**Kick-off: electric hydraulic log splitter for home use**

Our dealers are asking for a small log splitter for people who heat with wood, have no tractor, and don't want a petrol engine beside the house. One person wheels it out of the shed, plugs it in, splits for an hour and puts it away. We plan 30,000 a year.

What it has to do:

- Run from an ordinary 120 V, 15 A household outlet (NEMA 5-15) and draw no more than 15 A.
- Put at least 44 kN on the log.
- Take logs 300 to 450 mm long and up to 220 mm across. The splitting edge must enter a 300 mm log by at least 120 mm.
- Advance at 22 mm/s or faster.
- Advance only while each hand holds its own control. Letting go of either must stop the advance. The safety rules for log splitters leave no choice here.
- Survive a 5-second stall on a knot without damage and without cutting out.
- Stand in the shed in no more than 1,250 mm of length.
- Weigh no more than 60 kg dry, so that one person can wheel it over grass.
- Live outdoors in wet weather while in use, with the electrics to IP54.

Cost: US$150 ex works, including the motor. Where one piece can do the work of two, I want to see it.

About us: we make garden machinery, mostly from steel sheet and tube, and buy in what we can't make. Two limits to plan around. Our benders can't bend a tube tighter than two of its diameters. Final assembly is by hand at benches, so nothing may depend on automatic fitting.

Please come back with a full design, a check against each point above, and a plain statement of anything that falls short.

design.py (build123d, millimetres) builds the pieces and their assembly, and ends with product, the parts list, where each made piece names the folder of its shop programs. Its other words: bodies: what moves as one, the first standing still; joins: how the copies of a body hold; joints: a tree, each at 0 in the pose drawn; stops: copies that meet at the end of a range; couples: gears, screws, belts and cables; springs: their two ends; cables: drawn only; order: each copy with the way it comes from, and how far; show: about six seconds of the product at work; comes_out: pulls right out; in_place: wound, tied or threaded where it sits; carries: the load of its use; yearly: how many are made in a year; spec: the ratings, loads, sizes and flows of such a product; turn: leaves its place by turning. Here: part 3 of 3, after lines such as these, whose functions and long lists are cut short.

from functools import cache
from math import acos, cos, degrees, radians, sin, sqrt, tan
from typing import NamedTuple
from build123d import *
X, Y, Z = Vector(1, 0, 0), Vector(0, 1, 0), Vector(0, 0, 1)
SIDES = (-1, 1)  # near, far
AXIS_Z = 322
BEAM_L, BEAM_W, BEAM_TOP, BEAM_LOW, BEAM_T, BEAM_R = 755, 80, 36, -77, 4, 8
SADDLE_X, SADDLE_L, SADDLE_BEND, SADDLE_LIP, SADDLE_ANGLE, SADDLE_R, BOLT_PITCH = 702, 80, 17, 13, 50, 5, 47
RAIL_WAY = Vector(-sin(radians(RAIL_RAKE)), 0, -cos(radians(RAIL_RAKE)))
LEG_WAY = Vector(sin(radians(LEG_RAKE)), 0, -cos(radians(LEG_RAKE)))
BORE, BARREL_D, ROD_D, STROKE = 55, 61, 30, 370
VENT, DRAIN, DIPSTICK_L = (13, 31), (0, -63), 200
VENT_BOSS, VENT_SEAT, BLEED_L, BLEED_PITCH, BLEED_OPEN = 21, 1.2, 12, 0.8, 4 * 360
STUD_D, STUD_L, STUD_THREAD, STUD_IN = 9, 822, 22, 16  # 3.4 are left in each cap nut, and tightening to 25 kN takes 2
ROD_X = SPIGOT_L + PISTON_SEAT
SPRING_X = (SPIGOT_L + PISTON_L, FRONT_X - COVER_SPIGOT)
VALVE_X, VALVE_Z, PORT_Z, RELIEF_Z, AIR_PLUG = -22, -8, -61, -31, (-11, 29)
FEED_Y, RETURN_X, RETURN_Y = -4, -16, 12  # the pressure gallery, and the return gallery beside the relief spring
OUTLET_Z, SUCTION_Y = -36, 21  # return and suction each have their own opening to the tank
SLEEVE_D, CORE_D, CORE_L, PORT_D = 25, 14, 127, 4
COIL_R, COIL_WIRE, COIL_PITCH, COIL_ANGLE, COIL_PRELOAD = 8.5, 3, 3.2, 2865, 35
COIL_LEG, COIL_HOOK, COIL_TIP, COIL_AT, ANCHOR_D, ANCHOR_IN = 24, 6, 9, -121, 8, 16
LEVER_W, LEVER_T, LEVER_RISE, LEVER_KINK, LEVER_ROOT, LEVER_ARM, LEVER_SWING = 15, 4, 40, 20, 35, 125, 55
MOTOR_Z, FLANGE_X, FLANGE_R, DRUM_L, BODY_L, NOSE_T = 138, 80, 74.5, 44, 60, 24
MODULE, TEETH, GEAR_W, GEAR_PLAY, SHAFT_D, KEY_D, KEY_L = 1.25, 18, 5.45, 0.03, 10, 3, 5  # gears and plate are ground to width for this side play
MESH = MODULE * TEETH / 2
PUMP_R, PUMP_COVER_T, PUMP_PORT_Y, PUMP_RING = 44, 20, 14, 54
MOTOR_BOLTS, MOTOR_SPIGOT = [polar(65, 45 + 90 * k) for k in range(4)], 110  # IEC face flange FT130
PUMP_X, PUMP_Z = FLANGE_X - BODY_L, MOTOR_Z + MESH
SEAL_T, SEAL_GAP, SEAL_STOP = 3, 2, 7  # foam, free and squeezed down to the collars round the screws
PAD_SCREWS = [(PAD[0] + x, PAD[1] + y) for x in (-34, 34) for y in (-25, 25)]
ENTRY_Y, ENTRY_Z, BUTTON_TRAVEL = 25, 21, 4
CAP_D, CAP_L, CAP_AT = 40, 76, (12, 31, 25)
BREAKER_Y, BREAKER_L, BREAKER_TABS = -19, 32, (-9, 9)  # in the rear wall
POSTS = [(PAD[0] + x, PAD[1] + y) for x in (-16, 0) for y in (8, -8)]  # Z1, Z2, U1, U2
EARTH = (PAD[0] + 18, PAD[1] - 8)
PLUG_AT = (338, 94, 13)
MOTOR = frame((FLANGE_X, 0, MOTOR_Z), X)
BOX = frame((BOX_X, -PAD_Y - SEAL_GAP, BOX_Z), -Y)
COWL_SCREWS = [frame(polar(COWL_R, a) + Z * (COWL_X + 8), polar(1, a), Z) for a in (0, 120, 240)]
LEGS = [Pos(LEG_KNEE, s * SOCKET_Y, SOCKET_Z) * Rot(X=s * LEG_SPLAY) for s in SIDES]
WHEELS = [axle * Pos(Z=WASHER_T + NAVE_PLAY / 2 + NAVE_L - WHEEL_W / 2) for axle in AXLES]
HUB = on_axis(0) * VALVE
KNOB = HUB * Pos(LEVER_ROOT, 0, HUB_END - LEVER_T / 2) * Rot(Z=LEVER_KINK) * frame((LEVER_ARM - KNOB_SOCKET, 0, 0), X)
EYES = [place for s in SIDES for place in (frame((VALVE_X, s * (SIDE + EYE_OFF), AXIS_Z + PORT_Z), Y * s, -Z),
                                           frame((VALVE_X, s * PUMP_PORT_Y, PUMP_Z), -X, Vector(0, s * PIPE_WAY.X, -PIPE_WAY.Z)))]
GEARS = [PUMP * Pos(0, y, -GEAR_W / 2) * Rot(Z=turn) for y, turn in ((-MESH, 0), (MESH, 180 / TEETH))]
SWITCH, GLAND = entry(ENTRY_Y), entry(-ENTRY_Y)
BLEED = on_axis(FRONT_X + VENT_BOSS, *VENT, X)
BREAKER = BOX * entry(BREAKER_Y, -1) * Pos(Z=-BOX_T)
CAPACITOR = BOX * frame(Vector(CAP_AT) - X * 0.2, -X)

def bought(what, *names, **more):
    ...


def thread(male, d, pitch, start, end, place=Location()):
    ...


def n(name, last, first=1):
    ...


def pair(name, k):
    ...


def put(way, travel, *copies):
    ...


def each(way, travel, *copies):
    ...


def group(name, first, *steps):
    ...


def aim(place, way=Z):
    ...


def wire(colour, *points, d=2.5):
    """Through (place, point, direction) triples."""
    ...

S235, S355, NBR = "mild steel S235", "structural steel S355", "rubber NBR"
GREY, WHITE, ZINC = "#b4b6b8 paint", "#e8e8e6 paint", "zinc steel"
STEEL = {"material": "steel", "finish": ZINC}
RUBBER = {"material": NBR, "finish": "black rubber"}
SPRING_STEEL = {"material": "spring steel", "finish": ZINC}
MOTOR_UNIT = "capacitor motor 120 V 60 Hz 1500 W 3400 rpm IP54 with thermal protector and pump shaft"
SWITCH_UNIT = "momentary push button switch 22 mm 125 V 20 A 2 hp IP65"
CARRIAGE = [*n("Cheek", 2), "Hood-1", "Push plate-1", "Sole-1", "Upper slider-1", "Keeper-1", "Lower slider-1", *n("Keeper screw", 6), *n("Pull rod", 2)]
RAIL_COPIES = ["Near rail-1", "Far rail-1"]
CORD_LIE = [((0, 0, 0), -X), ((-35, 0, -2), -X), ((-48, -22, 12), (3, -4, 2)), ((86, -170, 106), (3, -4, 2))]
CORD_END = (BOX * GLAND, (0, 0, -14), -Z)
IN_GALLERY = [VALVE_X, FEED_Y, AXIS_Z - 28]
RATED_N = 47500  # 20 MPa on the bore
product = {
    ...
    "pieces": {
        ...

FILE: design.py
        **bought("bleed screw M5x12 with wing head", "Bleed screw", **STEEL, threads=[thread(True, 5, BLEED_PITCH, 0, -BLEED_L)]),
        **bought("long banjo bolt M14x1.5", "Banjo bolt", **STEEL, threads=[thread(True, 14, 1.5, -14, -32)]),
        **bought("banjo eye DIN 7642 for 10 mm pipe", "Banjo eye", material=S235, finish=ZINC),
        **bought("PTFE-lined wrapped bronze bush ISO 3547 10 x 12 x 10", "Bush", material="bronze", finish="bronze"),
        **bought("polyurethane piston seal slip ring for a 55 x 44 x 4.2 groove", "Slip ring", material="TPU", finish="brown plastic"),  # its O-ring presses it out
        **bought("spiral back-up ring PTFE 50.2 x 55 x 1.4", "Back-up ring", material="PTFE", finish="white plastic", flexible=True),
        **bought("guide tape 9.5 x 2.5, cut to length", "Guide band", material="PTFE", finish="brown plastic"),
        **bought("end cap for 38 mm tube", "Rail cap", material="TPE", finish="black rubber"),
        **bought("rod seal with wiper lip, type DH, NBR 30 x 38 x 6.5", "Rod seal", **RUBBER),
        **bought("shaft seal NBR 10 x 26 x 7", "Shaft seal", **RUBBER),

        **bought(MOTOR_UNIT, "Motor", material="aluminium", finish="aluminium", grams=8500, threads=[
            *(thread(False, 8, 1.25, 0, 15, Pos(p)) for p in MOTOR_BOLTS), *(thread(False, 5, 0.8, -1, -13, place) for place in COWL_SCREWS),
            *(thread(False, 4, 0.7, -SEAL_GAP, -SEAL_GAP - 11, MOTOR.inverse() * BOX * Pos(p)) for p in (*PAD_SCREWS, EARTH))]),
        **bought(MOTOR_UNIT, "Motor shaft", material="steel", finish="blackened steel", grams=600),
        **bought(MOTOR_UNIT, "Fan cowl", material="steel", finish=WHITE, grams=300),
        **bought(MOTOR_UNIT, "Terminal board", material="bakelite", finish="black plastic", grams=25),
        **bought(SWITCH_UNIT, "Switch", material="PA6 V0", finish="light grey plastic", grams=30, threads=[thread(True, 22, 1.5, 0, -12)]),
        **bought(SWITCH_UNIT, "Button", material="PA6 V0", finish="grey plastic", grams=5),
        **bought("lock nut M22x1.5", "Switch nut", material="PA6", finish="black plastic", threads=[thread(False, 22, 1.5, 0, 5)]),
        **bought("cable gland M16x1.5 with bend protector", "Gland", material="PA6", finish="light grey plastic", threads=[thread(True, 16, 1.5, 0, -9)]),
        **bought("lock nut M16x1.5", "Gland nut", material="PA6", finish="black plastic", threads=[thread(False, 16, 1.5, 0, 5)]),
        **bought("run capacitor 60 uF 250 V with M8 stud", "Capacitor", material="PP V0", finish="white plastic", grams=110, threads=[thread(True, 8, 1.25, 0, -12)]),
        **bought("thermal circuit breaker 15 A 125 V, push to reset", "Breaker", material="bakelite", finish="black plastic", grams=20, threads=[thread(True, 11, 1, 0, 10)]),
        **bought("sealing boot with nut M11x1", "Breaker boot", material="PVC", finish="black plastic", threads=[thread(False, 11, 1, 0, 6)]),
        **bought("toothed lock washer DIN 6798 for M4", "Toothed washer", **STEEL),
        **bought("toothed lock washer DIN 6798 for M8", "Hanger washer", **STEEL),  # they bite through the paint and bond the frame to the earthed motor
        **bought("serrated conical lock washer for M5, 5.3 x 9 x 0.6", "Cowl washer", **SPRING_STEEL),
        **bought("serrated conical lock washer for M6, 6.4 x 10 x 0.7", "Lever washer", "Guard washer", **SPRING_STEEL),
        **bought("serrated conical lock washer for M10, 10.5 x 16 x 1", "Rod washer", **SPRING_STEEL),
        **bought("crimp ring terminal for M4", "Earth lug", material="copper", finish="tin"),
        **bought("mains plug NEMA 5-15P 125 V 15 A on its cord", "Mains plug", material="PVC", finish="grey plastic", grams=40)},
    "bodies": {
        "frame": ["Beam-1"],
        "ram": ["Piston-1", "Piston O-ring-1", "Slip ring-1", "Guide band-1", "Piston rod-1", "Stop tube-1", "Crosspiece-1", "Rod washer-1", "Rod screw-1", *n("Back nut", 2), *n("Pull nut", 2), *n("Lock nut", 2), *CARRIAGE],
        "lever": ["Valve core-1", "Core O-ring-1", "Tail O-ring-1", "Cross pin-1", "Core clip-1", "Lever-1", "Lever washer-1", "Lever screw-1", "Knob-1"],
        "rotor": ["Motor shaft-1", "Gear key-1", "Gear-1"],
        "idler": ["Idler pin-1", "Gear key-2", "Gear-2"],
        "bleed screw": ["Bleed screw-1"],
        "button": ["Button-1"],
        "near wheel": ["Wheel-1", "Tyre-1"],
        "far wheel": ["Wheel-2", "Tyre-2"]},
    "joins": [
        ["Wedge-1", "Wedge shoe-1", "weld"],  # a fillet all round, with legs of 10 at the toe
        # MAG, but the weld nuts are projection-welded; the beam's ends are ground afterwards
        *([copy, "Beam-1", "weld"] for copy in ("Wedge shoe-1", *n("Saddle", 2), *n("Leg socket", 2), *n("Hanger", 2))),
        *([copy, f"Cheek-{k}", "weld"] for k in (1, 2) for copy in ("Hood-1", "Push plate-1", "Sole-1", f"Pull rod-{k}")), ["Hood-1", "Sole-1", "weld"],
        *([f"Weld nut-{k}", f"Hanger-{k}", "weld"] for k in (1, 2)),
        *([f"Tyre-{k}", f"Wheel-{k}", "overmould"] for k in (1, 2)),
        *([f"Banjo eye-{k}", f"Oil pipe-{(k + 1) // 2}", "solder"] for k in (1, 2, 3, 4)),  # brazed
        ["Foot-1", "Near leg-1", "press"], ["Foot-2", "Far leg-1", "press"], ["Knob-1", "Lever-1", "press"],
        ["Stop tube-1", "Piston-1", "press"], ["Cross pin-1", "Valve core-1", "press"],
        ["Anchor pin-1", "Rear cover-1", "press"], *([copy, "Pump cover-1", "press"] for copy in n("Bush", 4, 3)),
        *([copy, "Pump body-1", "press"] for copy in (*n("Bush", 2), "Shaft seal-1")),
        *([f"Rail cap-{k}", rail, "press"] for k, rail in enumerate(RAIL_COPIES, 1)),
        *([f"Axle clip-{k}", f"Axle-{k}", "clamp"] for k in (1, 2))],
    "joints": [
        {"name": "stroke", "type": "slide", "on": "frame", "moves": "ram", "at": [ROD_X, 0, AXIS_Z], "axis": X, "range": [0, STROKE]},
        {"name": "lever", "type": "hinge", "on": "frame", "moves": "lever", "at": HUB.position, "axis": -Y, "range": [0, LEVER_SWING]},
        {"name": "button", "type": "slide", "on": "frame", "moves": "button", "at": (BOX * SWITCH).position, "axis": aim(BOX * SWITCH, -Z), "range": [0, BUTTON_TRAVEL]},
        {"name": "bleed screw", "type": "screw", "on": "frame", "moves": "bleed screw", "at": BLEED.position, "axis": X, "pitch": BLEED_PITCH,
         "range": [0, 360 * BLEED_L / BLEED_PITCH], "comes_out": True},
        {"name": "motor", "type": "hinge", "on": "frame", "moves": "rotor", "at": [PUMP_X, 0, MOTOR_Z], "axis": -X},
        {"name": "idler", "type": "hinge", "on": "frame", "moves": "idler", "at": [PUMP_X, 0, PUMP_Z + MESH], "axis": -X},
        *({"name": name, "type": "hinge", "on": "frame", "moves": name, "at": place.position, "axis": Y} for name, place in zip(("near wheel", "far wheel"), WHEELS))],
    "stops": [
        {"joint": "stroke", "at": 0, "between": ["Piston-1", "Rear cover-1"]},
        {"joint": "stroke", "at": STROKE, "between": ["Stop tube-1", "Front cover-1"]},
        {"joint": "bleed screw", "at": 0, "between": ["Bleed screw-1", "Front cover-1"]},
        *({"joint": "lever", "at": end, "between": ["Lever-1", "Guard-1"]} for end in (0, LEVER_SWING))],
    "couples": [{"follows": "idler", "drive": "motor", "ratio": -1, "between": ["Gear-2", "Gear-1"]}],
    "springs": [
        {"copy": "Return spring-1", "from": ["ram", [SPRING_X[0], 0, AXIS_Z]], "to": ["frame", [SPRING_X[1], 0, AXIS_Z]]},
        {"copy": "Lever spring-1", "from": ["frame", (HUB * Pos(COIL_R, -COIL_LEG, COIL_AT - 1)).position],
         "to": ["lever", (HUB * Rot(Z=COIL_ANGLE) * Pos(COIL_R, COIL_HOOK, -BEAM_W - 0.5)).position]}],
    "cables": [
        wire("grey", *((Pos(PLUG_AT), p, way) for p, way in CORD_LIE), *((BOX * GLAND, (0, 0, z), -Z) for z in (175, 60)), CORD_END, d=9),
        wire("black", CORD_END, (BREAKER, (BREAKER_TABS[0], 0, -BREAKER_L - 8), Z)),  # live
        wire("black", (BREAKER, (BREAKER_TABS[1], 0, -BREAKER_L - 8), -Z), (BOX, (15, 2, 28), X), (BOX * SWITCH, (-5, 0, -36), Z)),  # protected live
        wire("black", (BOX * SWITCH, (5, 0, -36), -Z), (BOX, (*POSTS[2], 12), -Z)),  # switched live
        wire("white", CORD_END, (BOX, (*POSTS[3], 12), -Z)),  # neutral
        wire("green", CORD_END, (BOX, (EARTH[0] + 4.5, EARTH[1], -SEAL_GAP), -Z)),  # earth
        *(wire("red", (CAPACITOR, (-12, y, CAP_L), Z), (BOX, (*post, 12), -Z)) for y, post in zip((4, -4), POSTS))],
    "order": [
        {"put": ["Beam-1"]}, *each(Z, 30, "Wedge shoe-1", "Wedge-1"), put(Z, 40, *n("Saddle", 2)), put(-Z, 70, *n("Leg socket", 2)),
        *(step for k, s in enumerate(SIDES, 1) for step in (group(f"hanger {k}", [f"Hanger-{k}"], put(Y * s, 20, f"Weld nut-{k}")), put(Y * s, 30, f"@hanger {k}"))),
        group("legs", ["Near leg-1"], *each(Y, 210, "Brace-1", "Far leg-1", "Brace rod-1", "Brace nut-2"), put(-Y, 20, "Brace nut-1")), put(X, 100, "@legs"),
        *(step for k, leg in enumerate(LEGS, 1) for step in (
            put(aim(leg, -Z), 45, *pair("Long spacer", k)), put(aim(leg), 50, *pair("Leg bolt", k)), put(aim(leg, -Z), 15, *pair("Leg nut", k)),
            put(aim(leg, LEG_WAY), 60, f"Foot-{k}"))),

        group("carriage", ["Sole-1"], *each(-Y, 30, "Cheek-1", "Pull rod-1"), *each(Y, 30, "Cheek-2", "Pull rod-2"),
              put(X, 40, "Push plate-1"), put(Z - X, 60, "Hood-1"), put(-Z, 170, "Upper slider-1")),
        {"put": ["@carriage"], "turn": {"at": [SADDLE_X, 0, AXIS_Z], "axis": Y, "angle": 8}, "path": [X.rotate(Axis.Y, 8) * -200, Z * 200]},
        group("keeper", ["Keeper-1"], put(Z, 20, "Lower slider-1")), put(-Z, 50, "@keeper"),
        put(-Y, 25, *n("Keeper screw", 3)), put(Y, 25, *n("Keeper screw", 6, 4)),

        group("front", ["Front cover-1"], *each(X, 20, "Rod seal-1", "Bleed O-ring-1", "Bleed screw-1"), put(-X, 25, *n("Tie stud", 4)), put(-X, STUD_L, "Cover gasket-2")),
        put(X, STUD_L, "@front"),
        group("cylinder", ["Piston-1"], *each(-X, 25, "Piston O-ring-1", "Slip ring-1"), {"put": ["Guide band-1"], "in_place": "wound"},
              *each(X, STUD_L, "Stop tube-1", "Piston rod-1", "Return spring-1", "Barrel-1")),
        put(-X, STUD_L + 50, "@cylinder"),  # a draw rod in the piston rod's thread holds the spring down until the stud nuts are on
        put(-X, 70, "Cover gasket-1"),
        group("sleeve", ["Valve sleeve-1"], *each(Y, BEAM_W, "Near sleeve O-ring-1", "Middle sleeve O-ring-1", "Far sleeve O-ring-1")),
        group("core", ["Valve core-1"], *each(Y, CORE_L, "Core O-ring-1", "Tail O-ring-1")),
        group("valve", ["Rear cover-1"], {"put": ["Back-up ring-1"], "in_place": "wound"}, put(X, 15, "Barrel O-ring-1"),
              *each(-Y, 130, "@sleeve", "@core", "Air screw washer-1", "Air screw-1"),
              put(-X, 15, "Sleeve screw-1"), put(aim(HUB, X), 40, "Cross pin-1"), *each(Y, 55, "Anchor pin-1", "Lever spring-1"), put(aim(HUB, -X), 25, "Core clip-1"),
              *each(Y, 45, "Relief ball-1", "Relief spring-1", "Relief adjuster-1", "Relief washer-1", "Relief cap nut-1"),
              put(-Z, 15, *n("Gallery washer", 2)), put(-Z, 15, *n("Gallery screw", 2))),
        put(-X, 80, "@valve"), put(-X, 25, *n("Stud washer", 4)), put(-X, 25, *n("Stud nut", 4)), put(-X, 30, "Guard-1"),
        put(-X, 25, *n("Guard washer", 3)), put(-X, 25, *n("Guard screw", 3)),
        put(aim(HUB, X), 60, "Lever-1"), *each(-Y, 20, "Lever washer-1", "Lever screw-1"), put(aim(KNOB), 50, "Knob-1"),
        put(X, 50, *n("Back nut", 2)), *each(X, 50, "Crosspiece-1", "Rod washer-1", "Rod screw-1"), put(X, 40, *n("Pull nut", 2)), put(X, 40, *n("Lock nut", 2)),

        group("pump body", ["Pump body-1"], put(X, 50, "Shaft seal-1"), put(-X, 20, *n("Bush", 2), *n("Pump dowel", 2), "Pump O-ring-1")),
        group("pump cover", ["Pump cover-1"], put(X, 20, *n("Bush", 4, 3), "Pump O-ring-2")),
        group("box", ["Switch box-1"], put(aim(BOX * SWITCH), 45, "Switch-1", "Button-1"), put(aim(BOX * GLAND), 20, "Gland-1"),
              *each(aim(BOX * SWITCH, -Z), 36, "Switch nut-1", "Gland nut-1"), {"put": ["Breaker-1"], "path": [aim(BREAKER, -Z) * 25, Y * -50]}, put(aim(BREAKER), 20, "Breaker boot-1")),
        group("idler", ["Idler pin-1"], put(aim(GEARS[1], X), 10, "Gear key-2")),
        group("drive", ["Motor-1", "Motor shaft-1", "Fan cowl-1", "Terminal board-1"],
              *(put(aim(MOTOR * place), 15, f"{name}-{k}") for k, place in enumerate(COWL_SCREWS, 1) for name in ("Cowl washer", "Cowl screw")),
              put(-X, 90, "@pump body"), put(-X, 65, *n("Motor bolt", 4)), put(Y, 10, "Gear key-1"),
              *each(-X, 30, "Gear-1", "@idler", "Gear-2", "Gear plate-1", "@pump cover"), put(-X, 50, *n("Pump bolt", 6)),
              *each(-Y, 60, "Earth lug-1", "Toothed washer-1", "Earth screw-1", "Box gasket-1", "@box"), put(-Y, 60, *n("Box screw", 4)),
              put(-Y, 60, "Capacitor-1"), put(X, 12, "Capacitor nut-1"), put(X, 30, "Mains plug-1"),
              *each(-Y, 20, "Lid gasket-1", "Box lid-1"), put(-Y, 30, *n("Lid screw", 6))),
        put(-Z, 40, "@drive"), *(put(Y * s, 25, *pair(name, k)) for k, s in enumerate(SIDES, 1) for name in ("Hanger washer", "Hanger screw")),
        *(step for k, s in enumerate(SIDES, 1) for step in (
            group(f"pipe {k}", [f"Oil pipe-{k}"], *(put(aim(EYES[e - 1], -X), 15, f"Banjo eye-{e}") for e in (2 * k - 1, 2 * k))),
            put(-X, 10, f"Banjo washer-{2 * k}"),
            *each(Y * s, 40, f"Banjo washer-{2 * k - 1}", f"@pipe {k}", f"Banjo washer-{2 * k + 3}", f"Banjo bolt-{2 * k - 1}"),
            *each(-X, 40, f"Banjo washer-{2 * k + 4}", f"Banjo bolt-{2 * k}"))),

        *(step for k, s, rail in zip((1, 2), SIDES, RAIL_COPIES) for step in (
            group(f"rail {k}", [rail], put(Y * -s, 45, f"Long spacer-{k + 4}")), {"put": [f"@rail {k}"], "path": [Z * 20, Y * s * 120]})),
        put(RAIL_WAY, 20, *n("Rail cap", 2)), put(-Y, 55, "Rail screw-1"), put(Y, 55, "Rail screw-2"), put(X, 100, "Handle-1"),
        put(Z, 45, *n("Short spacer", 4)), put(Z, 60, *n("Handle bolt", 4)),
        *({"put": pair("Handle nut", k), "path": [Z * -14, Y * s * 60]} for k, s in enumerate(SIDES, 1)),
        *(step for k, s in enumerate(SIDES, 1) for step in (
            group(f"wheel {k}", [f"Wheel-{k}"], put(Y * s, 50, f"Tyre-{k}")),  # the tyre is moulded on
            *each(Y * s, 115, f"Axle washer-{3 * k - 1}", f"@wheel {k}", f"Axle washer-{3 * k - 2}", f"Axle-{k}"),
            put(Y * -s, 15, f"Axle washer-{3 * k}"), put(-X, 25, f"Axle clip-{k}"))),
        *each(X, DIPSTICK_L + 10, "Drain washer-1", "Dipstick-1")],  # 3.2 L of oil go in first, and the relief valve is then set on a gauge
    "show": [
        {"move": {"bleed screw": BLEED_OPEN}, "seconds": 0.7},
        {"move": {"button": BUTTON_TRAVEL}, "seconds": 0.3},
        {"move": {"lever": LEVER_SWING, "motor": 360}, "seconds": 0.6, "steady": True},
        {"move": {"stroke": STROKE, "motor": 2160}, "seconds": 2.7, "steady": True},
        {"move": {"lever": 0, "button": 0}, "seconds": 0.5},
        {"move": {"stroke": 0}, "seconds": 1.4}],
    "carries": [{"on": RAIL_COPIES, "newtons": 300}],
    "spec": {
        "volts": 120, "watts": 1500, "ip": 54, "grams": 51800,
        # The trade rates by bore and pressure; spring, seals and sliders leave about 41 kN at the log, short of this rating
        "work": [{"drive": "stroke", "by": "fluid", "out": "stroke", "travel": STROKE, "newtons": 44000, "rated": RATED_N}],
        "loads": [{"in": "Barrel-1", "bar": 200}, {"in": "Oil pipe-1", "bar": 200}, {"joint": "stroke", "newtons": RATED_N},
                  {"joint": "motor", "newton_metres": 4.5}, {"joint": "lever", "newtons": 100}],
        "flows": [
            {"of": "air", "bar": 0, "in": (BLEED * Pos(0, 9, 1.5)).position, "out": (BLEED * Pos(Z=2 - VENT_BOSS)).position,
             "open": {"bleed screw": BLEED_OPEN}, "shut": {"bleed screw": 0}, "bore": 0.6},
            {"of": "oil", "bar": 0, "in": [0, SUCTION_Y, AXIS_Z + PORT_Z], "out": [PUMP_X - GEAR_W - 3, PUMP_PORT_Y, PUMP_Z], "bore": 4},
            {"of": "oil", "bar": 200, "in": [PUMP_X - GEAR_W - 3, -PUMP_PORT_Y, PUMP_Z], "out": IN_GALLERY, "bore": 4},
            {"of": "oil", "bar": 200, "in": IN_GALLERY, "out": [-4, FEED_Y, AXIS_Z + VALVE_Z], "open": {"lever": LEVER_SWING}, "bore": 2.5},
            {"of": "oil", "bar": 200, "in": IN_GALLERY, "out": [0, RETURN_Y, AXIS_Z + OUTLET_Z], "open": {"lever": 0}, "shut": {"lever": LEVER_SWING}, "bore": 2.5}]}}
